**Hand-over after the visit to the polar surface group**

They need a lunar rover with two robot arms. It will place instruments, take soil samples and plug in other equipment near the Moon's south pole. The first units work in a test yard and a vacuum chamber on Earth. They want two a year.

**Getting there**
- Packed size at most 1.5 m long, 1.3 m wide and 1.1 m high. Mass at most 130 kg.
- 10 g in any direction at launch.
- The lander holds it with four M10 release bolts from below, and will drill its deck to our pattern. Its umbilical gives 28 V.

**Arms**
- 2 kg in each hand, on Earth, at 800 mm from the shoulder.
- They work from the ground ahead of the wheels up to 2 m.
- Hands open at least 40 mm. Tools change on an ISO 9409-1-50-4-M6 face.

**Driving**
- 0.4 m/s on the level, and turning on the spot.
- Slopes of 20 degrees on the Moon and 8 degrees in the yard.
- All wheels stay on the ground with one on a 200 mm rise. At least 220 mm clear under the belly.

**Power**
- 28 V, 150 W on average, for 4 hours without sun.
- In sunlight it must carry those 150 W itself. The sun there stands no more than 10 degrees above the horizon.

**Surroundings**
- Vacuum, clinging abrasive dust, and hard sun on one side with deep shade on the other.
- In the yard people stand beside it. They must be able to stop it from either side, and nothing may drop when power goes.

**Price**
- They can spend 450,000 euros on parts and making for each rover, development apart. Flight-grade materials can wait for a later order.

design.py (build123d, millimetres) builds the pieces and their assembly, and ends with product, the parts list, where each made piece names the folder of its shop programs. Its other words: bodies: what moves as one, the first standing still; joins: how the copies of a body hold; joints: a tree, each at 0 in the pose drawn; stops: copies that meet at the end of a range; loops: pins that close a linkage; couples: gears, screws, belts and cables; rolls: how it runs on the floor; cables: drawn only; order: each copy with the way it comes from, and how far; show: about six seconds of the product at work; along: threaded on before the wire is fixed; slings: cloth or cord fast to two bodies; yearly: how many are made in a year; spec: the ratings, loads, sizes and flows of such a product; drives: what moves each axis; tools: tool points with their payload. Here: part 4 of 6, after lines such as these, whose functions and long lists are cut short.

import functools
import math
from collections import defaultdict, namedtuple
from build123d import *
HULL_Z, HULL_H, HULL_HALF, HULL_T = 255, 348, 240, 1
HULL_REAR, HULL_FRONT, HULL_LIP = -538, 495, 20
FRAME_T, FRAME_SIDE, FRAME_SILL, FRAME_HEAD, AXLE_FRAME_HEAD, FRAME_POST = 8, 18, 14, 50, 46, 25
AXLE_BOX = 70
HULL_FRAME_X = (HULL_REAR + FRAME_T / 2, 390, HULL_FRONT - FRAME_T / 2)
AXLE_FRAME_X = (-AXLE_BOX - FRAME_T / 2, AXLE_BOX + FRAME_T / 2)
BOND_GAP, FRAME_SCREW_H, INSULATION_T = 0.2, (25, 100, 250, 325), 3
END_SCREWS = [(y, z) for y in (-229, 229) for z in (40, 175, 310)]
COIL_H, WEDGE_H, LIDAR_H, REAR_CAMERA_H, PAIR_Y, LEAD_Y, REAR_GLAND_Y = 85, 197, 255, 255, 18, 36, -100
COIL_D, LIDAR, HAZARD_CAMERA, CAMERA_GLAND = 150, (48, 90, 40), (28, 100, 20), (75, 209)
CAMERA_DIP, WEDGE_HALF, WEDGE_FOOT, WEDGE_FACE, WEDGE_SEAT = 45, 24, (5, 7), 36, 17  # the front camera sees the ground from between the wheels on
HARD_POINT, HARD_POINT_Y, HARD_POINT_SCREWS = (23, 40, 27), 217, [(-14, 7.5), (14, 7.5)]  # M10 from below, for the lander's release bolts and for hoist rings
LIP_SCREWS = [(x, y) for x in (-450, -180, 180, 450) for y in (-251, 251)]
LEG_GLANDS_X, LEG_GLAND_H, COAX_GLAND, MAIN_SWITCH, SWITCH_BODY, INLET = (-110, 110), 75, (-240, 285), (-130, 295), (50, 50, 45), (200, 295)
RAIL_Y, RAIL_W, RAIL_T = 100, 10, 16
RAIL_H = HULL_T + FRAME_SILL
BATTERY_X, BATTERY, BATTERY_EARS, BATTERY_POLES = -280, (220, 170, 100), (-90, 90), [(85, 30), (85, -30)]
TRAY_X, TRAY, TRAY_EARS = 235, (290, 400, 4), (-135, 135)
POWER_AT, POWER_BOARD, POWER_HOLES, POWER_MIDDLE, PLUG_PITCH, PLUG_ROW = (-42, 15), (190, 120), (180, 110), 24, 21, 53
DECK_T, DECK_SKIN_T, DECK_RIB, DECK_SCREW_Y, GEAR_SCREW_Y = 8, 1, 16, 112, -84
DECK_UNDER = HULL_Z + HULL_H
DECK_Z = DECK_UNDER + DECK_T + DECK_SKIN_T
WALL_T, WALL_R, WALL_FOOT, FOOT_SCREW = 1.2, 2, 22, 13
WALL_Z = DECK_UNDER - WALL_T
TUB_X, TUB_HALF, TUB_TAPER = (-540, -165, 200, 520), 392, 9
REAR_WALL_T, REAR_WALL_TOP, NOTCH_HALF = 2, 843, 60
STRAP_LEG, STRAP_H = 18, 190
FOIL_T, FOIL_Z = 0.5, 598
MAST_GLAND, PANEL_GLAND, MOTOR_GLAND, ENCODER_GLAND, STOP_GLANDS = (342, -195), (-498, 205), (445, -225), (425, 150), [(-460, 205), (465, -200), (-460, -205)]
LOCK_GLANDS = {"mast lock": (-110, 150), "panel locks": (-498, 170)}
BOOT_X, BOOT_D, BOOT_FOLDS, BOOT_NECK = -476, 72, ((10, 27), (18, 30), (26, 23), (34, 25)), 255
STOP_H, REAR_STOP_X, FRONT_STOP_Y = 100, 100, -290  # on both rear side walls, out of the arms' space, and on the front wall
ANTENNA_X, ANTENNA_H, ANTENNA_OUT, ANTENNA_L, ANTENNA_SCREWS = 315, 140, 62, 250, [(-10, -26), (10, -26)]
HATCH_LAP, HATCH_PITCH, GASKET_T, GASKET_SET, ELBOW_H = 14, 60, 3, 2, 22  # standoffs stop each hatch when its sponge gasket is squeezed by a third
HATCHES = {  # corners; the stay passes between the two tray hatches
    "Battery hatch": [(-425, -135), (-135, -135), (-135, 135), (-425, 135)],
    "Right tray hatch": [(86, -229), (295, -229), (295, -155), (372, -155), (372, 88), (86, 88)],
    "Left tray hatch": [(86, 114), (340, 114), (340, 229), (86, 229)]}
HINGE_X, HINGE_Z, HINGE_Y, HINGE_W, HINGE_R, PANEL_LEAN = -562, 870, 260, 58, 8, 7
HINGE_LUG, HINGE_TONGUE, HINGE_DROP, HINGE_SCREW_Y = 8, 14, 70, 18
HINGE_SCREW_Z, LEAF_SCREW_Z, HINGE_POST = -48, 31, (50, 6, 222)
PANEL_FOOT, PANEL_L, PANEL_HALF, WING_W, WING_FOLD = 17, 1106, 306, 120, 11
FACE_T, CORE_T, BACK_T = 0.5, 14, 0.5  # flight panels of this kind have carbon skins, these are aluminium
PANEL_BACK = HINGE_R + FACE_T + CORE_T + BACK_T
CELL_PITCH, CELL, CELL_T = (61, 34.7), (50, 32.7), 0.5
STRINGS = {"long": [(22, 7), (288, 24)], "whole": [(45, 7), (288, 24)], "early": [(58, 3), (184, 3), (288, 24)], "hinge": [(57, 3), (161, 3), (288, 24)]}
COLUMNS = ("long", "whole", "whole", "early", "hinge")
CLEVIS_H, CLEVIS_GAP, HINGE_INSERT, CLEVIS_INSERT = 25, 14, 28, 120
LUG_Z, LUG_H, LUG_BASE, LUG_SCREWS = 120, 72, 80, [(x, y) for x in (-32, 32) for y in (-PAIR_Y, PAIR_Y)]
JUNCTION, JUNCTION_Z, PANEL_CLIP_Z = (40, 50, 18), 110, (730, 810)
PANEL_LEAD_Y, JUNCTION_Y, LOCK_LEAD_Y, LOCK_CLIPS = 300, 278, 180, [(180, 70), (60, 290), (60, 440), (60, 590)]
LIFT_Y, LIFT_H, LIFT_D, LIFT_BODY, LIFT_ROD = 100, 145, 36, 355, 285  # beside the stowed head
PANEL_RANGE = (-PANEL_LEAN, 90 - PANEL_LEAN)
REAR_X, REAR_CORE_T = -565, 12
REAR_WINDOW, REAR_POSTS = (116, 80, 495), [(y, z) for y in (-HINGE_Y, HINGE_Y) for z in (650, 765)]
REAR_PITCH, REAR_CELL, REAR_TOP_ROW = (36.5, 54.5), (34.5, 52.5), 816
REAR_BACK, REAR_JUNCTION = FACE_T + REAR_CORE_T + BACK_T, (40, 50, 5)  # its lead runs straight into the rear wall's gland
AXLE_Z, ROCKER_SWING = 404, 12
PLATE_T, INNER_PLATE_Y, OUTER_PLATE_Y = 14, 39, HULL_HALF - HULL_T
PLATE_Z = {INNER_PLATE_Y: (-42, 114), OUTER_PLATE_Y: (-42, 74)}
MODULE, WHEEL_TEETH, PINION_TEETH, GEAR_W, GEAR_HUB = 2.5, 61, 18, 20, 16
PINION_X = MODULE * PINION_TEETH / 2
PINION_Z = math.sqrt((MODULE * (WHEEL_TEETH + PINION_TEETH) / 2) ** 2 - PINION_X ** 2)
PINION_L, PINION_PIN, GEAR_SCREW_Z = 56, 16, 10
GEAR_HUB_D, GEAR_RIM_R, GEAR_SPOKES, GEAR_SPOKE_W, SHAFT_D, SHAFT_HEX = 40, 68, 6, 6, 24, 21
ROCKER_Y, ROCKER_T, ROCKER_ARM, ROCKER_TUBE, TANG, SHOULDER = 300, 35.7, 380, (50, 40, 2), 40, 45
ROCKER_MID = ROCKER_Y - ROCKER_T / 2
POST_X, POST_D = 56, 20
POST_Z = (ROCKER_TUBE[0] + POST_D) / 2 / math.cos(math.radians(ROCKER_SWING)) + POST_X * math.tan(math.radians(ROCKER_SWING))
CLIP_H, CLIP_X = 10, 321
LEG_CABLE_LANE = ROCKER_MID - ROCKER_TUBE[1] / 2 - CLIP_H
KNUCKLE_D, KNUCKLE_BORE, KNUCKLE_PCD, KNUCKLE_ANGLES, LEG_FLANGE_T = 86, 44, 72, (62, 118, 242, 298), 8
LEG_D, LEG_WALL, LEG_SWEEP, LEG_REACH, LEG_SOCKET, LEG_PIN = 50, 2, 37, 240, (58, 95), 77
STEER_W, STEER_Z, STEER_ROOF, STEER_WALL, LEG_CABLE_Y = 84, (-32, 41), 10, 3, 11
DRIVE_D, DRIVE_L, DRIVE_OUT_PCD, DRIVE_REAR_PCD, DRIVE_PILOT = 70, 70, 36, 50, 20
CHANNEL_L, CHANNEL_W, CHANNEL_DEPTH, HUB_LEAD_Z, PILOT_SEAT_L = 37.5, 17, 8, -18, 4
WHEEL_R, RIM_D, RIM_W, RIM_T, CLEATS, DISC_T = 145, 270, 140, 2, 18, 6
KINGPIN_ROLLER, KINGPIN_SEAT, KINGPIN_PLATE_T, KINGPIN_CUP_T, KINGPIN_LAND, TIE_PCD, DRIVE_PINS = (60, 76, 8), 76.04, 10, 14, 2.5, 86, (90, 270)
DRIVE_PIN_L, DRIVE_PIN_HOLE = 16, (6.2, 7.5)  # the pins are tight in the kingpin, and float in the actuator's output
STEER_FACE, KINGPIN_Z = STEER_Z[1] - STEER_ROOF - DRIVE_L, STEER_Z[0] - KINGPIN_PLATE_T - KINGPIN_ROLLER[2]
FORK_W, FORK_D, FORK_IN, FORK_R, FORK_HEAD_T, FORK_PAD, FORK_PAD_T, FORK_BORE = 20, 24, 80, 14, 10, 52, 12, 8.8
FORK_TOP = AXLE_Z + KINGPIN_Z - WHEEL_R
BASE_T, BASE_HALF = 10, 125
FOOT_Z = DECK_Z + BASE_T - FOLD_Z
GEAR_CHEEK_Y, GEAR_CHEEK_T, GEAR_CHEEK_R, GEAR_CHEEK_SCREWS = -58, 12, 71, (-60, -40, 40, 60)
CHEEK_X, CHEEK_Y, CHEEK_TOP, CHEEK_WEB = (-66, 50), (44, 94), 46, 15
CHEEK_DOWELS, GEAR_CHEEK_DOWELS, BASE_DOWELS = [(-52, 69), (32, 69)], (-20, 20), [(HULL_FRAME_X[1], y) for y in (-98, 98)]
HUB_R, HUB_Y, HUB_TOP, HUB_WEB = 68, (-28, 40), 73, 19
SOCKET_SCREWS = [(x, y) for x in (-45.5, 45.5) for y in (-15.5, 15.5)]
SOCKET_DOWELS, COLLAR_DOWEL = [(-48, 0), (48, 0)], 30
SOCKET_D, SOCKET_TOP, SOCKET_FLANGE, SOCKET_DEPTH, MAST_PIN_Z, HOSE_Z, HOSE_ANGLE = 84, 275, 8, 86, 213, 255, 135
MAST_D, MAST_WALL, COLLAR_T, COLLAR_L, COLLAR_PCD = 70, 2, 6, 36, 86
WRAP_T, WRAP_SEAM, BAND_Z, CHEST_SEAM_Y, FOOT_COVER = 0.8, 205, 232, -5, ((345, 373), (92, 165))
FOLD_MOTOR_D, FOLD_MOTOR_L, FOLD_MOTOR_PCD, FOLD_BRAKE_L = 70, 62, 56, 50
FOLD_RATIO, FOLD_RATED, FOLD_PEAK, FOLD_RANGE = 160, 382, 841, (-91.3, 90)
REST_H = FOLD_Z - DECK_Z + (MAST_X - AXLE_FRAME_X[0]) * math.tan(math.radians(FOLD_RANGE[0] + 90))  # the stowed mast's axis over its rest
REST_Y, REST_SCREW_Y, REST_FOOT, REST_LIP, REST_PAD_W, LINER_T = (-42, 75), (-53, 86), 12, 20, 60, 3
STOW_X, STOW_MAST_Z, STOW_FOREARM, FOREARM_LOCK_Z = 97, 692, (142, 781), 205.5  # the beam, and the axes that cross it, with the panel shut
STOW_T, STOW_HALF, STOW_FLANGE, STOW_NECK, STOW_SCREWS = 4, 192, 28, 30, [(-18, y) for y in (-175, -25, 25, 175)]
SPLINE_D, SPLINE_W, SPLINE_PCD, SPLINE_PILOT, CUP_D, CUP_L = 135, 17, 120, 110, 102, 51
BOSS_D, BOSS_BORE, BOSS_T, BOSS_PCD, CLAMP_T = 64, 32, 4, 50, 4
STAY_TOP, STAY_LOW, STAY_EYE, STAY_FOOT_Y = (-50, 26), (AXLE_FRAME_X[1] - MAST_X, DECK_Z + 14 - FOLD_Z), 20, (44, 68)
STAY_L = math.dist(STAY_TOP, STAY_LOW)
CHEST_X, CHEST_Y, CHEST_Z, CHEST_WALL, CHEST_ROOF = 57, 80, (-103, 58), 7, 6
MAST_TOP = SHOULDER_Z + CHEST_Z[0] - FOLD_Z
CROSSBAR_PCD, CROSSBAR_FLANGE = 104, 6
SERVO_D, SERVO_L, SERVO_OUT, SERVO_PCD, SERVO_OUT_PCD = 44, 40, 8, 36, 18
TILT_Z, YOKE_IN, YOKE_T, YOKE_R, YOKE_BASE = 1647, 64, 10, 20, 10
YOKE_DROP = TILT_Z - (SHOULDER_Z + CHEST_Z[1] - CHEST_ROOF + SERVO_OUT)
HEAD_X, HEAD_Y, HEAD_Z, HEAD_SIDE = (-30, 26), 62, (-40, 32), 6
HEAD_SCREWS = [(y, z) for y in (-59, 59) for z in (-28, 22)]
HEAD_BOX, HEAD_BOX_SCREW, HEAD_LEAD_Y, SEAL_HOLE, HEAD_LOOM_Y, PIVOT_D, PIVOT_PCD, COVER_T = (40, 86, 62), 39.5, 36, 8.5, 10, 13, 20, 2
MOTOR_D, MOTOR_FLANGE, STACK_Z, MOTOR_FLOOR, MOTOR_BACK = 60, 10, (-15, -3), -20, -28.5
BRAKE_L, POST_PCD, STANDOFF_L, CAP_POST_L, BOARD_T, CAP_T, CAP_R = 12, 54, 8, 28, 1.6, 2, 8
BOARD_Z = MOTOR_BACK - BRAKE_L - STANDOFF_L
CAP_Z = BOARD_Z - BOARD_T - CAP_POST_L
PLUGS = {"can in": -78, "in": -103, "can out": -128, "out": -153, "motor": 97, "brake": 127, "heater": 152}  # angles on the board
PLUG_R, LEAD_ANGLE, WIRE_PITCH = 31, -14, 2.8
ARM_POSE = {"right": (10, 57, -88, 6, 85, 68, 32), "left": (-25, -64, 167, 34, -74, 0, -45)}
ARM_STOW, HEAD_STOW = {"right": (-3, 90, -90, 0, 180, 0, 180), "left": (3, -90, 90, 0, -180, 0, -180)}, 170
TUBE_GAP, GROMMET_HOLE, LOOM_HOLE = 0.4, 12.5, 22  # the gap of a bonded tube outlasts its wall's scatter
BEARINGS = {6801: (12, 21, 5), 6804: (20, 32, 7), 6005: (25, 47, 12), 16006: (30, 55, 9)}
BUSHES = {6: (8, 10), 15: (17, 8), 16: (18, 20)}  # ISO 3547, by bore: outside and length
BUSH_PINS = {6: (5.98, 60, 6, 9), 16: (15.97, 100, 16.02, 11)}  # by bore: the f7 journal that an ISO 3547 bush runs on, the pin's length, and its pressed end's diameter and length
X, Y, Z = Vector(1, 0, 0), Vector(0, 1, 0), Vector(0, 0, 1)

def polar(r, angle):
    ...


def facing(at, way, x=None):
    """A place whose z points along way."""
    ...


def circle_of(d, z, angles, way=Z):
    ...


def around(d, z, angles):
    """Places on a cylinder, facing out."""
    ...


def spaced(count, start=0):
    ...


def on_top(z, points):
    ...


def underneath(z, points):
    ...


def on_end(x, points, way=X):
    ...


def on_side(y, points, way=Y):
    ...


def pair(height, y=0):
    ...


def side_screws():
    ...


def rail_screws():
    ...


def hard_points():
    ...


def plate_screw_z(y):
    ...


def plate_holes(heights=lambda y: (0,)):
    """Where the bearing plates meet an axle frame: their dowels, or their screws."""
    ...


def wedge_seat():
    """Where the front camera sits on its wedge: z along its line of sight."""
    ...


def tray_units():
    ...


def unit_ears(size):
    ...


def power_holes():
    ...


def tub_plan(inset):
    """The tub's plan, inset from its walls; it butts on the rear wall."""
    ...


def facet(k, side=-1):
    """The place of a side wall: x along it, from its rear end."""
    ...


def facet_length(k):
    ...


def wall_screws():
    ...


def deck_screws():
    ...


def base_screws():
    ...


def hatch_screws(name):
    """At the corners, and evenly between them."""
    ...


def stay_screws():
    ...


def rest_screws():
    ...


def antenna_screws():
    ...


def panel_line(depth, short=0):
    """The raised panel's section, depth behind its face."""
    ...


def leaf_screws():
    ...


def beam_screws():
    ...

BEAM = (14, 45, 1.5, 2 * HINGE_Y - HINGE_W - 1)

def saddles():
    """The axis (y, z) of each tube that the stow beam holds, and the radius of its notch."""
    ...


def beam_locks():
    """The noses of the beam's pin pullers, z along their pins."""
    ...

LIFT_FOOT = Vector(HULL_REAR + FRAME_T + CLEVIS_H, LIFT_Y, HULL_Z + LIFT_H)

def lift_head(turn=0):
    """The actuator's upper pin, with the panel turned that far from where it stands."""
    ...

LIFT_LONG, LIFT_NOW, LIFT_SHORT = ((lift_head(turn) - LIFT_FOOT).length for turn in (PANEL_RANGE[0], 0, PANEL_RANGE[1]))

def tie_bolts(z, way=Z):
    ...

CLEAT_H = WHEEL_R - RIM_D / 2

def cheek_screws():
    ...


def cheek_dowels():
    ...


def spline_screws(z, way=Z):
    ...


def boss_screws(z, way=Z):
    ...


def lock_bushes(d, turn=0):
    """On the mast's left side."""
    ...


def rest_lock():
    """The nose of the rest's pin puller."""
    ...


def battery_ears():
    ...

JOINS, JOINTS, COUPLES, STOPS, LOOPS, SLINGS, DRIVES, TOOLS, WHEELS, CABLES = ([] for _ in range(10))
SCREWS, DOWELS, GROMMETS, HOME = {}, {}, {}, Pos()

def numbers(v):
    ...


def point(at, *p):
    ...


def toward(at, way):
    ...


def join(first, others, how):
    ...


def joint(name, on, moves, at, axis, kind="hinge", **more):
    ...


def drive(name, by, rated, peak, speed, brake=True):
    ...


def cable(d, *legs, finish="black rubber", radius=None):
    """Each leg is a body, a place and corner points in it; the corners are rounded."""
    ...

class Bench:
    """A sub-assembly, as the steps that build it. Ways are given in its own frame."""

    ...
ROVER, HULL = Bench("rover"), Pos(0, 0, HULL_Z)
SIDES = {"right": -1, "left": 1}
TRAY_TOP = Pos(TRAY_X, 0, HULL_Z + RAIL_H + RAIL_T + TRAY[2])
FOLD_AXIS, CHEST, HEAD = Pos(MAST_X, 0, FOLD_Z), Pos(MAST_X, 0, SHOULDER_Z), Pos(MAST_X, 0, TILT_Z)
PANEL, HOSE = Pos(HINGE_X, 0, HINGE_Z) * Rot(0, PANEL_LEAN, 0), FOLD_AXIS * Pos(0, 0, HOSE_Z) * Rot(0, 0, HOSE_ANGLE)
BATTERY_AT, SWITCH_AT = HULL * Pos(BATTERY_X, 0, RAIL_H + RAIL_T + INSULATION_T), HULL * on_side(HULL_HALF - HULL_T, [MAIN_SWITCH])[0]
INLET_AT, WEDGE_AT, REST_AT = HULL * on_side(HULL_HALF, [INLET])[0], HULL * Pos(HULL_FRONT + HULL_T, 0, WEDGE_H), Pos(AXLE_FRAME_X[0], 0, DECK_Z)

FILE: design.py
STOW_AT = Rot(0, -90, 0) * Pos(STOW_X - HINGE_X, 0, -HINGE_Z)  # the stow beam's place on the panel
NOSE, ANTENNA = facing((TUB_X[-1], 0, WALL_Z), Z, Y), facet(0, 1) * Pos(ANTENNA_X, FOIL_T, ANTENNA_H)
STOP_BUTTONS = [facet(0, 1) * on_side(0, [(REAR_STOP_X, STOP_H)])[0], NOSE * on_side(0, [(FRONT_STOP_Y, STOP_H)], -Y)[0],
                facet(0) * on_side(0, [(REAR_STOP_X, STOP_H)], -Y)[0]]
# To stow, the mast folds back 70 degrees, the arms lie down along it, the head turns round and the mast folds home onto its rest; then the panel shuts.
# For launch the four lock pins are then set, through the notch and the gap over the rim. On the Moon they are pulled, and the panel opens first
STOWED = {"mast fold": FOLD_RANGE[0], "head pan": HEAD_STOW,
          **{f"{side} axis {k + 1}": stow - now for side in SIDES for k, (stow, now) in enumerate(zip(ARM_STOW[side], ARM_POSE[side]))}}


def axle(s):
    """z runs out along a rocker's shaft."""
    return facing((0, 0, AXLE_Z), s * Y, X)


def build_axle_box():
    """The differential: each wheel meshes with one pinion, and the pinions with each other"""
    box, plates, wheels, races = Bench("axle box"), {}, {}, {}

    def plate(bench, side, y, way, *path):
        plates[side, y] = bench.put(f"{'Inner' if y == INNER_PLATE_Y else 'Outer'} bearing plate", "body", facing((0, SIDES[side] * y, AXLE_Z), way * Y, -way * X), *path)

    def fasten(frame, way):
        face = way.X * (AXLE_BOX + FRAME_T)
        box.screws("Cap", 4, 16, "body", [HULL * at for at in on_end(face, plate_holes(plate_screw_z), way)])
        for at, key in zip(on_end(face, plate_holes(), way), [(side, y) for side in SIDES for y in PLATE_Z]):
            box.dowel(6, 16, "body", HULL * at, [frame, plates[key]])

    rear = box.put("Axle frame", "body", HULL * Pos(AXLE_FRAME_X[0], 0, 0))
    gears, pinions = Bench("differential"), {}
    plate(gears, "right", INNER_PLATE_Y, 1)
    slope = math.degrees(math.atan2(PINION_Z, PINION_X))
    phase = (WHEEL_TEETH * slope - 180) / PINION_TEETH + slope + 180
    seats = on_side(-BUSH_PINS[PINION_PIN][1] / 2, [(x, AXLE_Z + PINION_Z) for x in (PINION_X, -PINION_X)])
    for pin in gears.each("Pinion pin", "body", seats, Y, 20):
        join(pin, plates["right", INNER_PLATE_Y], "press")
    for (side, s), angle in zip(SIDES.items(), (phase, 180 - phase - 180 / PINION_TEETH)):
        centre = Vector(-s * PINION_X, 0, AXLE_Z + PINION_Z)
        pinion = facing(centre + s * (INNER_PLATE_Y - 0.1) * Y, -s * Y, (math.cos(math.radians(angle)), 0, math.sin(math.radians(angle))))
        bushed = Bench(f"{side} pinion", pinion)
        pinions[side] = bushed.put("Differential pinion", bushed.name)
        for z, way in ((0, -Z), (PINION_L - BUSHES[PINION_PIN][1], Z)):
            bushed.bush(PINION_PIN, bushed.name, Pos(0, 0, z), pinions[side], way)
        if s < 0:
            gears.mount(bushed, Y, 100)
        gears.put("Pinion spacer", "body", pinion * Pos(0, 0, PINION_L + 0.2), Y, 100)
        if s > 0:
            gears.mount(bushed, Y, 100)
        joint(f"{side} pinion", "body", f"{side} pinion", centre, Y)
    for side, s in SIDES.items():
        bench = Bench(f"{side} differential wheel", axle(s))
        wheels[side] = bench.put("Differential wheel", f"{side} rocker")
        inner, races[side] = bench.bearing(16006, f"{side} rocker", "body", Pos(0, 0, INNER_PLATE_Y), Z, 15)
        join(wheels[side], inner, "press")
        gears.mount(bench, Y, 100)
    plate(gears, "left", INNER_PLATE_Y, -1, Y, 25)
    for side in SIDES:
        join(races[side], plates[side, INNER_PLATE_Y], "glue")  # retaining compound
    box.mount(gears, X, 20)
    for side, s in SIDES.items():
        plate(box, side, OUTER_PLATE_Y, s, X, 20)
    fasten(rear, -X)
    fasten(box.put("Axle frame", "body", HULL * Pos(AXLE_FRAME_X[1], 0, 0), X, 20), X)
    COUPLES.extend([{"follows": "right pinion", "drive": "right rocker", "ratio": -WHEEL_TEETH / PINION_TEETH, "between": [pinions["right"], wheels["right"]]},
                    {"follows": "left pinion", "drive": "right pinion", "ratio": -1, "between": [pinions["left"], pinions["right"]]},
                    {"follows": "left rocker", "drive": "left pinion", "ratio": -PINION_TEETH / WHEEL_TEETH, "between": [wheels["left"], pinions["left"]]}])
    return box, {side: plates[side, OUTER_PLATE_Y] for side in SIDES}


def build_hull():
    skin = ROVER.put("Hull skin", "body", HULL)
    box, axles = build_axle_box()
    ROVER.mount(box, Z, HULL_H + 10)
    frames = [ROVER.put("Hull frame" if x > 0 else "Rear frame", "body", HULL * Pos(x, 0, 0), Z, HULL_H + 10) for x in HULL_FRAME_X]
    join(skin, frames + ["Axle frame-1", "Axle frame-2"], "glue")
    ROVER.screws("Button", 3, 8, "body", [HULL * at for s in SIDES.values() for at in on_side(s * HULL_HALF, side_screws(), s * Y)])
    ROVER.each("Rail", "body", [HULL * Pos(0, y, RAIL_H) for y in (-RAIL_Y, RAIL_Y)], X, HULL_FRONT - HULL_REAR + 5)
    ROVER.screws("Button", 3, 25, "body", [HULL * at for at in underneath(0, rail_screws())])
    for x, y in hard_points():
        at, way = HULL * Pos(x, y, HULL_T), X if x < 0 else -X
        join(ROVER.put("Hard point", "body", at, way, 30), skin, "glue")
        ROVER.screws("Cap", 6, 30, "body", [at * screw for screw in on_end(way.X * HARD_POINT[0] / 2, HARD_POINT_SCREWS, way)])
    join(ROVER.put("Belly insulation", "body", HULL, -Z, 30), skin, "glue")
    for side, s in SIDES.items():
        layers = ROVER.put(f"Hull insulation {side}", "body", HULL * Pos(0, s * (HULL_HALF + INSULATION_T / 2), 0), s * Y, 30)
        join(layers, [skin, ROVER.put(f"Hull blanket {side}", "body", HULL * Pos(0, s * (HULL_HALF + INSULATION_T + FOIL_T / 2), 0), s * Y, 30)], "glue")
        build_rocker(side, axles[side])
    pack = Bench("battery", BATTERY_AT)
    cells = pack.put("Battery", "body")
    join(cells, [pack.put("Battery heater", "body", Pos(BATTERY[0] / 2, 0, BATTERY[2] / 2), X, 10), pack.put("Battery jacket", "body", HOME, Z, BATTERY[2] + 10),
                 pack.put("Battery pad", "body", Pos(0, 0, -INSULATION_T), -Z, 10), *pack.each("Battery spacer", "body", on_top(-INSULATION_T, battery_ears()), -Z, 10)], "glue")
    ROVER.mount(pack, Z, HULL_H)
    ROVER.screws("Button", 4, 16, "body", [BATTERY_AT * at for at in on_top(4, battery_ears())])
    tray = Bench("tray", TRAY_TOP)
    tray.put("Tray", "body", Pos(0, 0, -TRAY[2]))
    for name, at, size in tray_units():
        tray.put(name, "body", Pos(at), Z, 20)
        tray.screws("Button", 4, 8, "body", [Pos(at) * ear for ear in on_top(4, unit_ears(size))])
    tray.each("Standoff M3x8", "body", [Pos(POWER_AT) * at for at in on_top(0, power_holes())], Z, 10)
    tray.put("Power board", "body", Pos(*POWER_AT, STANDOFF_L), Z, 20)
    tray.screws("Button", 3, 6, "body", [Pos(POWER_AT) * at for at in on_top(STANDOFF_L + BOARD_T, power_holes())])
    ROVER.mount(tray, Z, HULL_H)
    ROVER.screws("Button", 4, 12, "body", [TRAY_TOP * Pos(x, y) for x in TRAY_EARS for y in (-RAIL_Y, RAIL_Y)])
    for s in SIDES.values():
        for at in on_side(s * HULL_HALF, [(x, LEG_GLAND_H) for x in LEG_GLANDS_X], s * Y):
            ROVER.gland(12, HULL * at, HULL_T)
    ROVER.gland(12, HULL * on_side(HULL_HALF, [COAX_GLAND])[0], HULL_T)
    ROVER.put("Main switch", "body", SWITCH_AT, -Y, 40)
    ROVER.put("Lock nut M22", "body", SWITCH_AT * Pos(0, 0, HULL_T), Y, 40)
    ROVER.put("Charging inlet", "body", INLET_AT, Y, 30)
    ROVER.put("Lock nut M22", "body", INLET_AT * Pos(0, 0, -HULL_T - 6), -Y, 30)

    foot, lift = facing(LIFT_FOOT - CLEVIS_H * X, X, Z), facing(LIFT_FOOT, lift_head() - LIFT_FOOT, Y.cross(lift_head() - LIFT_FOOT))
    clevis = ROVER.put("Clevis", "body", foot, X, 20)
    ROVER.screws("Button", 4, 12, "body", [foot * at for at in on_top(6, [(0, -PAIR_Y), (0, PAIR_Y)])])
    case, rod = ROVER.heated("Panel actuator heater", [("Panel actuator case", "actuator", lift), ("Panel actuator rod", "actuator rod", lift * Pos(0, 0, LIFT_NOW))], X, 40)
    ROVER.dowel(8, 26, "body", facing(LIFT_FOOT + 13 * Y, Y), clevis)
    joint("actuator swing", "body", "actuator", LIFT_FOOT, Y)
    joint("panel lift", "actuator", "actuator rod", LIFT_FOOT, toward(lift, Z), "slide", range=[LIFT_SHORT - LIFT_NOW, LIFT_LONG - LIFT_NOW], after=STOWED)
    STOPS.extend({"joint": "panel lift", "at": length - LIFT_NOW, "between": [rod, case]} for length in (LIFT_SHORT, LIFT_LONG))
    drive("panel lift", [case, rod], 750, 1000, 10)

    deck = Bench("deck")
    frame = deck.put("Deck frame", "body", Pos(0, 0, DECK_UNDER))
    sheet = deck.put("Deck skin", "body", Pos(0, 0, DECK_UNDER + DECK_T), Z, 10)
    join(sheet, frame, "glue")
    join(sheet, deck.each("Clinch standoff M3x3", "body", on_top(DECK_Z - DECK_SKIN_T, [p for name in HATCHES for p in hatch_screws(name)]), -Z, 12), "press")
    deck.put("Elbow gland M25", "body", Pos(*MAST_GLAND, DECK_Z) * Rot(0, 0, 180), Z, 12)
    deck.put("Gland nut M25", "body", Pos(*MAST_GLAND, DECK_Z - DECK_SKIN_T - 6), -Z, 10)
    for at in on_top(DECK_Z, [PANEL_GLAND, MOTOR_GLAND, ENCODER_GLAND, *STOP_GLANDS, *LOCK_GLANDS.values()]):
        deck.gland(12, at, DECK_SKIN_T)
    ROVER.mount(deck, Z, 480)
    boot = ROVER.put("Actuator boot", "body", Pos(BOOT_X, LIFT_Y, DECK_Z), toward(lift, Z), 400)
    join(boot, sheet, "glue")  # silicone adhesive; a draw cord ties its neck to the case
    SLINGS.append([boot, "body", "actuator"])
    rest = ROVER.put("Mast rest", "body", REST_AT, Z, 20)
    join(ROVER.put("Rest pad", "body", REST_AT * Pos(0, 0, REST_H), Z, 30), rest, "glue")
    ROVER.screws("Cap", 5, 30, "body", on_top(DECK_Z + REST_FOOT, rest_screws()))
    ROVER.lock("mast lock", "body", REST_AT * rest_lock(), -Y, DECK_RIB, 25)
    for at in on_top(DECK_UNDER + 16, BASE_DOWELS):
        ROVER.dowel(6, 16, "body", at, frame)
    ROVER.screws("Button", 5, 20, "body", on_top(DECK_Z, deck_screws()))
    for name in HATCHES:
        join(ROVER.put(f"{name} gasket", "body", Pos(0, 0, DECK_Z), Z, 60), sheet, "glue")  # silicone adhesive
        ROVER.put(name, "body", Pos(0, 0, DECK_Z + GASKET_SET), Z, 60)
        ROVER.screws("Button", 3, 6, "body", on_top(DECK_Z + GASKET_SET + DECK_SKIN_T, hatch_screws(name)))
    ROVER.screws("Button", 4, 8, "body", underneath(DECK_UNDER - HULL_T, LIP_SCREWS))
    nose = Bench("nose", HULL * Pos(HULL_FRONT, 0, 0))
    front = nose.put("Front skin", "body")
    nose.gland(12, on_end(0, [CAMERA_GLAND], -X)[0], HULL_T)
    ROVER.mount(nose, X, 30)
    ROVER.screws("Button", 4, 8, "body", [nose.frame * at for at in on_end(HULL_T, END_SCREWS)])
    layers = ROVER.put("Nose insulation", "body", nose.frame * Pos(HULL_T, 0, 0), X, 30)
    join(layers, [front, ROVER.put("Nose blanket", "body", nose.frame * Pos(HULL_T + INSULATION_T, 0, 0), X, 30)], "glue")


def build_tub():
    walls = {}
    for side, s in SIDES.items():
        for k, name in enumerate((f"Rear side wall {side}", "Middle wall", f"Front side wall {side}")):
            at = facet(k, s) * Pos(facet_length(k), 0) * Rot(0, 0, 180) if (k, s) == (1, 1) else facet(k, s)
            walls[s, k] = ROVER.put(name, "body", at, s * Y, 30)
    join(walls[1, 0], ROVER.each("Clinch nut M3", "body", [facet(0, 1) * at for at in on_side(-WALL_T, antenna_screws(), -Y)], toward(facet(0, 1), -Y), 12), "press")
    front = ROVER.put("Front wall", "body", NOSE, X, 30)
    ROVER.screws("Button", 4, 8, "body", underneath(WALL_Z, wall_screws()))
    back = Bench("rear wall", HULL)
    rear = back.put("Rear wall", "body", Pos(TUB_X[0], 0, 0))
    back.gland(12, on_end(HULL_REAR, [(REAR_GLAND_Y, REAR_CAMERA_H)])[0], REAR_WALL_T)
    ROVER.mount(back, -X, 40)
    ROVER.screws("Button", 4, 8, "body", [HULL * at for at in on_end(TUB_X[0], END_SCREWS, -X)])
    join(rear, ["Deck frame-1", *ROVER.each("Hinge post", "body", [Pos(HULL_REAR, y, 0) for y in (-HINGE_Y, HINGE_Y)], X, 20)], "glue")
    join(ROVER.put("Rear insulation", "body", HULL * Pos(TUB_X[0] - INSULATION_T, 0, 0), -X, 20), rear, "glue")
    for at in on_end(HULL_REAR, [(y, z) for y in (PANEL_LEAD_Y, LOCK_LEAD_Y) for z in PANEL_CLIP_Z]):
        ROVER.clip("body", at, rear)
    inside = tub_plan(WALL_T)[:4]
    inside[0] = (HULL_REAR, inside[1][1] + (TUB_X[1] - HULL_REAR) * math.tan(math.radians(TUB_TAPER)))
    for s in SIDES.values():
        line = [(HULL_REAR, 0), *[(x, -s * y) for x, y in inside], (inside[-1][0], 0)]
        for k, pair_of_walls in enumerate(((rear, walls[s, 0]), (walls[s, 0], walls[s, 1]), (walls[s, 1], walls[s, 2]), (walls[s, 2], front))):
            at = facing((*line[k + 1], DECK_Z + 3 + STRAP_H / 2), -s * Z, Vector(line[k + 1]) - Vector(line[k]))
            join(ROVER.put("Corner strap" if k in (0, 3) else "Seam strap", "body", at, Z, 240), pair_of_walls, "glue")
        for k, name in enumerate((f"Rear side blanket {'left' if s > 0 else 'right'}", "Middle blanket", "Front side blanket")):
            join(ROVER.put(name, "body", facet(k, s) * Pos(0, FOIL_T * (s > 0), 0), s * Y, 30), walls[s, k], "glue")
    join(ROVER.put("Front blanket", "body", NOSE, X, 30), front, "glue")
    for at in STOP_BUTTONS:
        ROVER.put("Stop button", "body", at, toward(at, Z), 45)
        ROVER.put("Lock nut M22", "body", at * Pos(0, 0, -WALL_T - 6), toward(at, -Z), 45)
    aerial = Bench("antenna", ANTENNA)
    aerial.put("Antenna bracket", "body")
    aerial.put("Antenna", "body", Pos(0, ANTENNA_OUT), Z, 15)
    aerial.put("Gland nut M12", "body", Pos(0, ANTENNA_OUT, -COVER_T - 6), -Z, 15)
    ROVER.mount(aerial, toward(ANTENNA, Y), 20)
    ROVER.screws("Button", 3, 8, "body", [ANTENNA * at for at in on_side(COVER_T, ANTENNA_SCREWS)])
    ROVER.put("Camera wedge", "body", WEDGE_AT, X, 30)
    ROVER.screws("Button", 4, 16, "body", [WEDGE_AT * at for at in on_end(WEDGE_FOOT[0], pair(0))])
    coil, lidar = (facing((HULL_FRONT + HULL_T, 0, HULL_Z + height), X, -Z) for height in (COIL_H, LIDAR_H))
    for name, at, length in (("Hazard camera", WEDGE_AT * wedge_seat(), 30), ("Charging coil", coil, 30), ("Lidar", lidar, 50), ("Hazard camera", facing((TUB_X[0], 0, HULL_Z + REAR_CAMERA_H), -X, Z), 30)):
        ROVER.put(name, "body", at, toward(at, Z), 50)
        ROVER.screws("Cap", 4, length, "body", [at * screw for screw in on_top(length - 10, [(0, -PAIR_Y), (0, PAIR_Y)])])
    join(ROVER.put("Hinge beam", "body", facing((TUB_X[0] - BEAM[0] / 2, -BEAM[3] / 2, REAR_WALL_TOP - BEAM[1] / 2), Y, X), -X, 20), rear, "glue")


def build_panels():
    rear = Bench("rear panel", Pos(REAR_X, 0, 0))
    face = rear.put("Rear panel face", "body")
    core = rear.put("Rear panel core", "body", Pos(FACE_T, 0, 0), X, 20)
    back = rear.put("Rear panel back", "body", Pos(FACE_T + REAR_CORE_T, 0, 0), X, 20)
    join(core, [face, back], "glue")
    join(back, rear.each("Rear junction box", "body", on_end(REAR_BACK, [(REAR_GLAND_Y, HULL_Z + REAR_CAMERA_H)]), X, 20), "glue")
    join(face, rear.each("Rear panel post", "body", on_end(TUB_X[0] - REAR_X, REAR_POSTS), X, 30), "glue")
    for count, spots in ((5, [(row, first) for row in range(5) for first in (-13, 8)]), (8, [(row, first) for row in range(1, 5) for first in (-8, 0)] + [(row, first) for row in (5, 6) for first in (-10, 2)])):
        places = [facing((0, first * REAR_PITCH[0] + 1, REAR_TOP_ROW - (row + 0.5) * REAR_PITCH[1]), -X, Z) for row, first in spots]
        join(face, rear.each(f"Rear cell string of {count}", "body", places, -X, 10), "glue")
    ROVER.mount(rear, -X, 40)
    ROVER.screws("Button", 4, 16, "body", on_end(HULL_REAR + HINGE_POST[1], REAR_POSTS))

    lid = Bench("panel", PANEL)
    face = lid.put("Panel face", "panel")
    core = lid.put("Panel core", "panel", HOME, X, 90)
    inserts = lid.each("Hinge insert", "panel", on_end(PANEL_BACK - BACK_T, [(-HINGE_Y, LEAF_SCREW_Z), (HINGE_Y, LEAF_SCREW_Z)]), X, 20)
    inserts = inserts + lid.each("Clevis insert", "panel", on_end(PANEL_BACK - BACK_T, [(LIFT_Y, LUG_Z)]), X, 20)
    inserts = inserts + lid.each("Potted insert M4", "panel", on_end(PANEL_BACK - BACK_T, beam_screws()), X, 20)
    back = lid.put("Panel back", "panel", HOME, X, 80)
    for holder in (face, back):
        join(holder, [core, *inserts], "glue")  # foaming adhesive fills the gap round each insert
    join(back, lid.each("Junction box", "panel", on_end(PANEL_BACK, [(JUNCTION_Y, JUNCTION_Z)]), X, 20), "glue")
    for s in SIDES.values():
        join(lid.put("Edge blanket", "panel", Pos(0, s * (panel_line(0)[0][1] + FOIL_T / 2), 0), s * Y, 10), face, "glue")
    strings = defaultdict(list)
    for s in SIDES.values():
        wing = Pos(HINGE_R, s * PANEL_HALF, 0) * Rot(0, 0, -s * WING_FOLD)
        columns = [(Pos(HINGE_R, s * (k + 0.5) * CELL_PITCH[0], 0), kind) for k, kind in enumerate(COLUMNS)] + [(wing * Pos(0, s * (k + 0.5) * CELL_PITCH[0], 0), "long") for k in range(2)]
        for column, kind in columns:
            for z, count in STRINGS[kind]:
                strings[count].append(column * facing((0, 0, z), -X, -Y))
    for count, places in strings.items():
        join(face, lid.each(f"Cell string of {count}", "panel", places, -X, 10), "glue")
    for y in (-HINGE_Y, HINGE_Y):
        lid.bush(6, "panel", facing((0, y - BUSHES[6][1] / 2, 0), Y), lid.put("Panel leaf", "panel", Pos(0, y, 0), -X, 20), Y, 15)
    lid.screws("Button", 4, 25, "panel", on_end(PANEL_BACK, leaf_screws()))
    lug = on_end(PANEL_BACK, [(LIFT_Y, LUG_Z)])[0]
    clevis = lid.put("Panel lug", "panel", lug, X, 20)
    lid.screws("Button", 4, 16, "panel", [lug * at for at in on_top(6, LUG_SCREWS)])
    beam = lid.put("Stow beam", "panel", STOW_AT, X, 20)
    lid.screws("Button", 4, 16, "panel", [STOW_AT * at for at in underneath(HINGE_Z - PANEL_BACK - STOW_T, STOW_SCREWS)])
    for name, liner, (axis, _), at in zip(("right arm lock", "left arm lock", "panel lock"), ("Forearm", "Forearm", "Mast"), saddles(), beam_locks()):
        join(lid.put(f"{liner} saddle liner", "panel", STOW_AT * Pos(0, *axis), X, 40), beam, "glue")  # silicone adhesive
        lid.lock(name, "panel", STOW_AT * at, X, STOW_T, 12)
    for at in on_end(PANEL_BACK, LOCK_CLIPS):
        lid.clip("panel", at, back)
    leaves = ROVER.each("Fixed leaf", "body", [Pos(HINGE_X, y, HINGE_Z) for y in (-HINGE_Y, HINGE_Y)], Z, 80)
    ROVER.screws("Button", 4, 16, "body", on_end(HULL_REAR + HINGE_POST[1], [(y + dy, HINGE_Z + HINGE_SCREW_Z) for y in (-HINGE_Y, HINGE_Y) for dy in (-HINGE_SCREW_Y, HINGE_SCREW_Y)]))
    ROVER.mount(lid, Z, 200)
    for leaf, s in zip(leaves, SIDES.values()):
        ROVER.each("Hinge sleeve", "body", [facing((HINGE_X, s * HINGE_Y + way * (HINGE_TONGUE / 2 + 0.15), HINGE_Z), way * Y) for way in (-1, 1)], -X, 20)
        length = BUSH_PINS[6][1]
        join(ROVER.put("Hinge pin", "body", facing((HINGE_X, s * (HINGE_Y + length / 2), HINGE_Z), -s * Y), s * Y, length + 5), leaf, "press")
    ROVER.dowel(8, 26, "panel", facing(lift_head() + 13 * Y, Y), clevis)
    joint("panel", "body", "panel", PANEL.position, Y, range=list(PANEL_RANGE), after=STOWED)
    LOOPS.append({"between": ["actuator rod", "panel"], "at": numbers(lift_head()), "axis": [0, 1, 0]})

def build_leg(name, rocker, flange, s):
    """flange: the knuckle's face, z outward and x away from the pivot."""
    leg, fork, wheel = Bench(f"{name} leg"), f"{name} fork", f"{name} wheel"
    along = flange * Pos(0, 0, LEG_FLANGE_T) * Rot(0, LEG_SWEEP, 0)
    top = facing(point(along, 0, 0, LEG_REACH), Z, toward(along, -Z))
    hub = facing((top.position.X, top.position.Y, WHEEL_R), Z, -s * X)
    plate = leg.put("Leg flange", rocker, flange)
    tube = leg.put("Leg tube", rocker, along, toward(along, Z), 20)
    join(plate, tube, "weld")  # TIG, all round
    housing = leg.put("Steering housing", rocker, top, toward(along, Z), 60)
    join(housing, tube, "glue")
    leg.dowel(6, 60, rocker, top * Pos(LEG_PIN, 0, 30), housing)
    pad, face, under = hub * Pos(0, 0, FORK_TOP), facing(point(top, 0, 0, STEER_FACE), -Z, X), top * Pos(0, 0, STEER_Z[0] - KINGPIN_PLATE_T)
    steer = leg.unit([("Drive actuator case", rocker, facing(face.position, -Z, toward(top, X))), ("Drive actuator output", fork, face)], -Z, 80)  # with the hub actuator's lead in its bore
    leg.screws("Button", 5, 16, rocker, [top * at for at in circle_of(DRIVE_REAR_PCD, STEER_Z[1], spaced(4, 45))])
    leg.put("Kingpin plate", rocker, top * Pos(0, 0, STEER_Z[0]), -Z, 20)
    pivot = Bench(f"{name} kingpin")
    cup = pivot.put("Kingpin cup", rocker, under)
    inner, outer = pivot.unit([("Steering bearing inner ring", fork, pad), ("Steering bearing outer ring", rocker, pad)], Z, 15)
    join(outer, cup, "glue")  # retaining compound
    pinned = Bench(f"{name} drive pins", pad)  # the bare kingpin lies on the anvil, and both pins are pressed flush with its underside
    kingpin = pinned.put("Kingpin", fork)
    for at in circle_of(DRIVE_OUT_PCD, DRIVE_PIN_L, DRIVE_PINS):
        pinned.dowel(6, DRIVE_PIN_L, fork, at, kingpin)
    pivot.mount(pinned, Z, 20)
    join(inner, kingpin, "glue")
    leg.mount(pivot, -Z, 20)
    leg.screws("Cap", 5, 90, rocker, [under * at for at in tie_bolts(5 - KINGPIN_CUP_T, -Z)])
    prong = leg.put("Fork", fork, hub, -Z, 20)
    leg.clip(fork, hub * facing((0, FORK_IN + FORK_D, 60), Y, Z), prong)
    join(leg.put("Cable sleeve", fork, pad, -Z, 55), prong, "press")  # the hub actuator's lead twists in it
    leg.screws("Cap", 5, 20, fork, [pad * at for at in circle_of(DRIVE_REAR_PCD, -FORK_HEAD_T, spaced(4, 45), -Z)])
    out = hub * facing((0, FORK_IN - DRIVE_L, 0), -Y, X)
    motor = leg.unit([("Drive actuator case", fork, out), ("Drive actuator output", wheel, out)], s * Y, 20)
    leg.screws("Button", 5, 20, fork, [out * at for at in circle_of(DRIVE_REAR_PCD, -DRIVE_L - FORK_PAD_T, spaced(4, 45), -Z)])
    tyre = Bench(wheel, hub * facing((0, 0, 0), -Y, -Z))
    rim = tyre.put("Wheel rim", wheel)
    join(rim, tyre.put("Wheel disc", wheel, Pos(0, 0, DRIVE_L - FORK_IN) * Rot(0, 0, 90), Z, 90), "weld")  # TIG, stitched
    cleats = [tyre.put("Cleat", wheel, Rot(0, 0, a) * Pos(RIM_D / 2, -CLEAT_H / 2), Vector(polar(1, a)), 10) for a in spaced(CLEATS)]
    join(rim, cleats, "weld")
    leg.mount(tyre, s * Y, 160)
    leg.screws("Button", 4, 12, wheel, [out * at for at in circle_of(DRIVE_OUT_PCD, DISC_T, spaced(6))])
    ROVER.mount(leg, s * Y, 20)
    ROVER.screws("Cap", 6, 20, rocker, [flange * at for at in circle_of(KNUCKLE_PCD, LEG_FLANGE_T, KNUCKLE_ANGLES)])
    joint(f"{name} steering", rocker, fork, pad.position, Z, range=[-90, 90])
    joint(wheel, fork, wheel, hub.position, Y)
    drive(f"{name} steering", steer, 10, 28, 60)
    drive(wheel, motor, 10, 28, 180)
    WHEELS.append([wheel, rim, *cleats])

    e, plug = round(toward(flange, X).X), plug_at(name)
    gland, level = (e * LEG_GLANDS_X[1], HULL_Z + LEG_GLAND_H), 460 + 10 * e
    inside = [plug, (plug.X, plug.Y, level), (LEG_GLANDS_X[1], s * 190, level), *[(gland[0], s * 190, level)] * (e < 0), (gland[0], s * 190, gland[1])]
    cable(5, ("body", HOME, *inside, (gland[0], s * 300, gland[1]), (e * 170, s * 290, gland[1] - 20)),
          (rocker, HOME, (e * 240, s * LEG_CABLE_LANE, AXLE_Z - 50), (e * 300, s * LEG_CABLE_LANE, AXLE_Z), (e * ROCKER_ARM, s * LEG_CABLE_LANE, AXLE_Z), (e * ROCKER_ARM, s * (ROCKER_Y + 12), AXLE_Z)),
          (rocker, top, (LEG_PIN + 50, LEG_CABLE_Y, 0), (DRIVE_D / 2 - 2, LEG_CABLE_Y, 0)))
    lane, low = FORK_IN + FORK_D + CLIP_H, FORK_TOP - FORK_HEAD_T - FORK_D - 8
    bend, over, aside = DRIVE_D / 2 + 17, STEER_Z[1] - STEER_ROOF + CHANNEL_DEPTH - 2.2, -3.7
    cable(4, (rocker, top, (DRIVE_D / 2, 0, HUB_LEAD_Z), (bend, 0, HUB_LEAD_Z), (CHANNEL_L, 0, over), (aside, 0, over), (aside, 0, 5), (0, 0, -5)),
          (fork, hub, (0, 0, low), (FORK_W, 30, low), (FORK_W, lane, low), (0, lane, 100), (0, lane, 40), (bend, lane, -LEG_CABLE_Y)),
          (fork, out, (bend, -LEG_CABLE_Y, STEER_FACE), (DRIVE_D / 2 - 2, -LEG_CABLE_Y, STEER_FACE)))


def build_rocker(side, plate):
    s, body = SIDES[side], f"{side} rocker"
    seats = on_side(s * OUTER_PLATE_Y, [(x, AXLE_Z + POST_Z) for x in (-POST_X, POST_X)], -s * Y)
    posts = ROVER.each("Stop post", "body", seats, s * Y, 20)
    ROVER.screws("Cap", 10, 30, "body", [at * Pos(0, 0, PLATE_T) for at in seats])
    rocker, tubes = Bench(body, axle(s)), {}
    middle = Pos(0, 0, ROCKER_MID)
    hub = rocker.put("Rocker hub", body, middle)
    shaft = rocker.put("Rocker shaft", body, HOME, -Z, 45)
    join(shaft, hub, "glue")  # retaining compound
    inner, outer = rocker.bearing(6005, body, "body", Pos(0, 0, OUTER_PLATE_Y - BEARINGS[6005][2]), -Z, OUTER_PLATE_Y + 5)
    join(shaft, inner, "press")
    join(outer, plate, "glue")  # retaining compound
    rocker.dowel(8, 50, body, middle * facing((0, 25, 0), Y), [hub, shaft], 65)
    for e, turn in ((1, 0), (-1, 180)):
        arm = middle * Rot(0, 0, turn)
        tubes[e] = rocker.put("Rocker tube", body, arm * facing((SHOULDER, 0, 0), X, Y), e * X, TANG + 5)
        knuckle = rocker.put("Rocker knuckle", body, arm * Pos(ROCKER_ARM, 0, 0), e * X, TANG + 5)
        join(tubes[e], [hub, knuckle], "glue")
        for x, holder in ((SHOULDER + TANG - 8, hub), (ROCKER_ARM - SHOULDER - TANG + 8, knuckle)):
            rocker.dowel(6, 40, body, arm * Pos(x, 0, 20), holder)
        rocker.clip(body, arm * underneath(-ROCKER_TUBE[1] / 2, [(CLIP_X, 0)])[0], tubes[e])
    ROVER.mount(rocker, s * Y, ROCKER_Y)
    ROVER.screws("Cap", 6, 25, body, [axle(s) * at for at in on_end(GEAR_HUB_D / 2 - 2, [(0, GEAR_SCREW_Z)])], 70)
    joint(body, "body", body, (0, s * ROCKER_MID, AXLE_Z), Y, range=[-ROCKER_SWING, ROCKER_SWING], holds_by="load")  # the ground sets it through its two wheels
    STOPS.extend({"joint": body, "at": -e * ROCKER_SWING, "between": [tubes[e], post]} for e, post in zip((-1, 1), posts))


def build_mast():
    foot, gear = Bench("mast foot", FOLD_AXIS), Bench("mast drive", FOLD_AXIS * facing((0, GEAR_CHEEK_Y, 0), Y, -X))
    base = foot.put("Mast base", "body", Pos(0, 0, FOOT_Z - BASE_T))
    for at in on_top(FOOT_Z + 8, cheek_dowels()):
        foot.dowel(6, 16, "body", at, base)
    gear.put("Gear cheek", "body")
    flange = Pos(0, 0, -GEAR_CHEEK_T)
    motor = gear.heated("Mast motor heater", [("Mast motor stator", "body", flange), ("Mast motor rotor", "mast rotor", flange), ("Mast motor brake", "body", flange * Pos(0, 0, -FOLD_MOTOR_L))], -Z, 70)
    gear.screws("Cap", 5, 16, "body", circle_of(FOLD_MOTOR_PCD, -5, spaced(4, 45)))
    wave = gear.put("Mast wave generator", "mast rotor", HOME, Z, 30)
    join(wave, motor[1], "glue")  # retaining compound; the key drives it
    join(gear.put("Mast circular spline", "body", HOME, Z, 30), heater := gear.put("Mast gear heater", "body", HOME, Z, 30), "glue")
    carrier = gear.put("Bearing carrier", "body", HOME, Z, 30)
    gear.screws("Cap", 6, 40, "body", spline_screws(-GEAR_CHEEK_T, -Z))
    gear.wrap("Gear wrap", "body", HOME, heater)
    to_axis, drum, clamp = gear.frame.inverse() * FOLD_AXIS, Bench("mast hub", gear.frame), CUP_L - BOSS_T - CLAMP_T
    hub = drum.put("Mast hub", "mast", to_axis)
    cup = drum.put("Mast flexspline", "mast", HOME, -Z, 25)
    drum.put("Clamp ring", "mast", Pos(0, 0, clamp), -Z, CUP_L)
    drum.screws("Cap", 10, 25, "mast", boss_screws(clamp, -Z))
    land = Pos(0, 0, HUB_Y[0] - GEAR_CHEEK_Y)
    for ring, holder in zip(drum.unit([("Mast roller bearing inner ring", "body", land), ("Mast roller bearing outer ring", "mast", land)], -Z, 45), (carrier, hub)):
        join(ring, holder, "glue")  # retaining compound
    gear.mount(drum, Z, 45)
    COUPLES.append({"follows": "mast rotor", "drive": "mast fold", "ratio": -FOLD_RATIO, "between": [wave, cup], "unit": True})
    trunnion = gear.put("Trunnion", "mast", to_axis * facing((0, 0, 0), Y), Z, 35)
    cheek = Bench("bearing cheek", FOLD_AXIS)
    block = cheek.put("Bearing cheek", "body")
    inner, outer = cheek.bearing(6005, "mast", "body", facing((0, CHEEK_Y[0], 0), Y), -Y, 15)
    join(outer, block, "glue")  # retaining compound
    gear.mount(cheek, Z, 35)
    reader = to_axis * facing((0, CHEEK_Y[0] + CHEEK_WEB, 0), Y, X)
    join(trunnion, inner, "press")
    join(trunnion, [hub, gear.unit([("Mast encoder ring", "mast", reader), ("Mast encoder", "body", reader)], Z, 45)[0]], "glue")
    gear.screws("Button", 3, 10, "body", [reader * at for at in on_top(4, [(0, -31), (0, 31)])])
    foot.mount(gear, Z, 20)
    foot.screws("Cap", 5, 16, "body", underneath(FOOT_Z - BASE_T + 5.5, cheek_screws()))
    ROVER.mount(foot, Z, 230)
    ROVER.screws("Cap", 5, 30, "body", on_top(DECK_Z + BASE_T, base_screws()))
    join(ROVER.put("Foot cover", "body", Pos(0, 0, DECK_Z), Z, 20), "Deck skin-1", "glue")
    for at in on_top(HUB_TOP + 7, SOCKET_DOWELS):
        ROVER.dowel(6, 16, "mast", FOLD_AXIS * at, hub)
    ROVER.put("Stay foot", "body", Pos(AXLE_FRAME_X[1], 0, DECK_Z), Z, 20)
    ROVER.screws("Cap", 5, 16, "body", on_top(DECK_Z + 8, stay_screws()))
    low, top = (Vector(x, CHEEK_Y[1] + 7, z) for x, z in (STAY_LOW, STAY_TOP))
    stay = Bench("stay", FOLD_AXIS * facing(low, top - low, Y.cross(top - low)))
    stay.put("Stay", "body")
    stay.put("Rod end", "body", HOME, -Z, 20)
    stay.put("Rod end", "body", Pos(0, 0, STAY_L) * Rot(180, 0, 0), Z, 20)
    ROVER.mount(stay, Y, 20)
    ROVER.screws("Cap", 6, 25, "body", [FOLD_AXIS * at for at in on_side(CHEEK_Y[1] + 14, [STAY_LOW, STAY_TOP])])
    joint("mast fold", "body", "mast", FOLD_AXIS.position, Y, range=list(FOLD_RANGE))
    joint("mast rotor", "body", "mast rotor", FOLD_AXIS.position, Y)
    drive("mast fold", motor[:2], FOLD_RATED, FOLD_PEAK, 6)

    mast = Bench("mast", FOLD_AXIS)
    mast.body = "mast"
    socket = mast.put("Mast socket", "mast")
    join(mast.put("Mast band", "mast", Pos(0, 0, BAND_Z), Z, 50), socket, "clamp")
    tube = mast.put("Mast tube", "mast", HOME, Z, SOCKET_DEPTH + 5)
    mast.wrap("Mast wrap", "mast", Rot(0, 0, WRAP_SEAM), tube)
    mast.dowel(8, 80, "mast", around(80, MAST_PIN_Z, [90])[0], socket, 90)
    mast.wrap("Socket wrap", "mast", HOME, socket)
    for at in lock_bushes(MAST_D):
        join(mast.put("Lock bush", "mast", at, Y, 15), tube, "glue")
    mast.gland(25, around(SOCKET_D, HOSE_Z, [HOSE_ANGLE])[0])
    join(tube, [socket, mast.put("Mast collar", "mast", Pos(0, 0, MAST_TOP), Z, COLLAR_L + 5)], "glue")  # the collar's screws are tightened once the epoxy has set
    mast.screws("Button", 4, 8, "mast", around(MAST_D, MAST_TOP - COLLAR_T - COLLAR_L / 2, spaced(4, 45)))
    ROVER.mount(mast, Z, 20)
    ROVER.screws("Cap", 6, 20, "mast", [FOLD_AXIS * at for at in on_top(HUB_TOP + SOCKET_FLANGE, SOCKET_SCREWS)], 60, singly=True)


def build_head():
    chest, roof = Bench("chest", CHEST), Pos(0, 0, CHEST_Z[1] - CHEST_ROOF)
    block = chest.put("Chest", "mast")
    for at in [*circle_of(COLLAR_PCD, CHEST_Z[0] - 5, [COLLAR_DOWEL], -Z), *[on_side(s * (CHEST_Y + 5), [(CROSSBAR_PCD / 2, 0)], s * Y)[0] for s in SIDES.values()]]:
        chest.dowel(4, 10, "mast", at, block)
    pan = chest.heated("Head actuator heater", [("Head actuator case", "mast", roof), ("Head actuator output", "yoke", roof)], -Z, 20)
    chest.screws("Button", 3, 12, "mast", circle_of(SERVO_PCD, CHEST_Z[1], spaced(4, 45)))
    ROVER.mount(chest, Z, 20)
    ROVER.screws("Cap", 5, 12, "mast", [CHEST * at for at in circle_of(COLLAR_PCD, CHEST_Z[0] - COLLAR_T, spaced(6), -Z)], singly=True)
    yoke = ROVER.put("Yoke", "yoke", HEAD, Z, 20)
    join(ROVER.put("Lead seal", "yoke", HEAD * Pos(0, 0, YOKE_BASE - YOKE_DROP), Z, 10), yoke, "press")
    ROVER.screws("Cap", 3, 12, "yoke", [HEAD * at for at in circle_of(SERVO_OUT_PCD, YOKE_BASE - YOKE_DROP - 4, spaced(4, 45))])
    head, back = Bench("head", HEAD), Bench("head box", HEAD * Pos(HEAD_X[0], 0, 0))
    shell = head.put("Head", "head")
    join(head.put("Lead seal", "head", Pos(0, HEAD_LEAD_Y, HEAD_Z[0] + 4), -Z, 10), shell, "press")
    head.grommet("head", on_end(HEAD_X[0], [(HEAD_LOOM_Y, 0)])[0], LOOM_HOLE)
    box = back.put("Head box", "head")
    join(back.put("Camera electronics", "head", facing((3 - HEAD_BOX[0], 0, 0), X, Z), X, 45), box, "glue")
    join(back.put("Head radiator", "head", Pos(0, 0, -HEAD_BOX[2] / 2), -Z, 10), box, "glue")  # conductive adhesive
    head.mount(back, -X, 20)
    head.screws("Button", 3, 10, "head", on_end(HEAD_X[0] + 3, [(-HEAD_BOX_SCREW, 0), (HEAD_BOX_SCREW, 0)]))
    wall = facing((0, HEAD_SIDE - HEAD_Y, 0), -Y, X)
    tilt = head.heated("Head actuator heater", [("Head actuator case", "head", wall), ("Head actuator output", "yoke", wall)], Y, 15)
    head.screws("Button", 3, 12, "head", [wall * at for at in circle_of(SERVO_PCD, HEAD_SIDE, spaced(4, 45))])
    inner, outer = head.bearing(6801, "yoke", "head", facing((0, HEAD_Y, 0), -Y), Y, 10)
    join(outer, shell, "glue")  # retaining compound
    face = Bench("face", HEAD * Pos(HEAD_X[1], 0, 0))
    face.put("Head face", "head")
    face.put("Stereo camera", "head", facing((COVER_T, 0, 0), X, -Z), X, 20)
    face.screws("Button", 4, 10, "head", on_end(0, pair(0), -X))
    head.mount(face, X, 20)
    head.screws("Button", 3, 8, "head", on_end(HEAD_X[1] + COVER_T, HEAD_SCREWS))
    ROVER.mount(head, Z, 80)
    ROVER.screws("Cap", 3, 12, "yoke", [HEAD * wall * at for at in circle_of(SERVO_OUT_PCD, SERVO_OUT + YOKE_T - 4, spaced(4, 45))])
    pivot = HEAD * facing((0, YOKE_IN + YOKE_T, 0), Y, X)
    join(ROVER.put("Head pivot", "yoke", pivot, Y, 25), inner, "press")
    ROVER.screws("Button", 3, 8, "yoke", [pivot * at for at in circle_of(PIVOT_PCD, 2, spaced(2))])
    join(ROVER.put("Head film", "head", HEAD, Z, 10), shell, "glue")
    join(ROVER.put("Head box film", "head", back.frame, -X, 45), box, "glue")
    ROVER.wrap("Head wrap", "head", HEAD, shell)
    for s in SIDES.values():
        join(ROVER.put("Yoke wrap", "yoke", HEAD * facing((0, s * (YOKE_IN + YOKE_T), 0), s * Y, -s * X), s * Y, 10), yoke, "glue")
    joint("head pan", "mast", "yoke", HEAD.position, Z, range=[-170, 170])
    joint("head tilt", "yoke", "head", HEAD.position, Y, range=[-45, 60])
    drive("head pan", pan, 2.4, 4.8, 60, False)
    drive("head tilt", tilt, 2.4, 4.8, 60, False)


def board_plug(name, z=BOARD_Z - BOARD_T, pin=0):
    return (*polar(PLUG_R, math.degrees(pin * WIRE_PITCH / PLUG_R) - PLUGS[name]), z)


CABLE_X, CABLE_Z = MOTOR_D / 2 + 5.5, CAP_Z + 2


class Bus:
    """One length of an arm's supply: two wires of 3.3 mm2 for the drives, and between them a lead with the CAN pair and the standing supply, 0.35 mm2."""
    WIRES = {-1: (2.7, "red plastic"), 0: (2.5, "blue plastic"), 1: (2.7, "black plastic")}

    def __init__(self):
        self.legs = defaultdict(list)

    def along(self, body, at, *corners, across=Y):
        for lane in self.WIRES:
            self.legs[lane].append((body, at * Pos(across * lane * WIRE_PITCH), *corners))
        return self

    def plug(self, body, at, name, *heights):
        for lane in self.WIRES:
            self.legs[lane].append((body, at, *[board_plug(name if lane else f"can {name}", z, lane) for z in heights]))
        return self

    def lay(self):
        for lane, (d, finish) in self.WIRES.items():
            cable(d, *self.legs[lane], finish=finish)
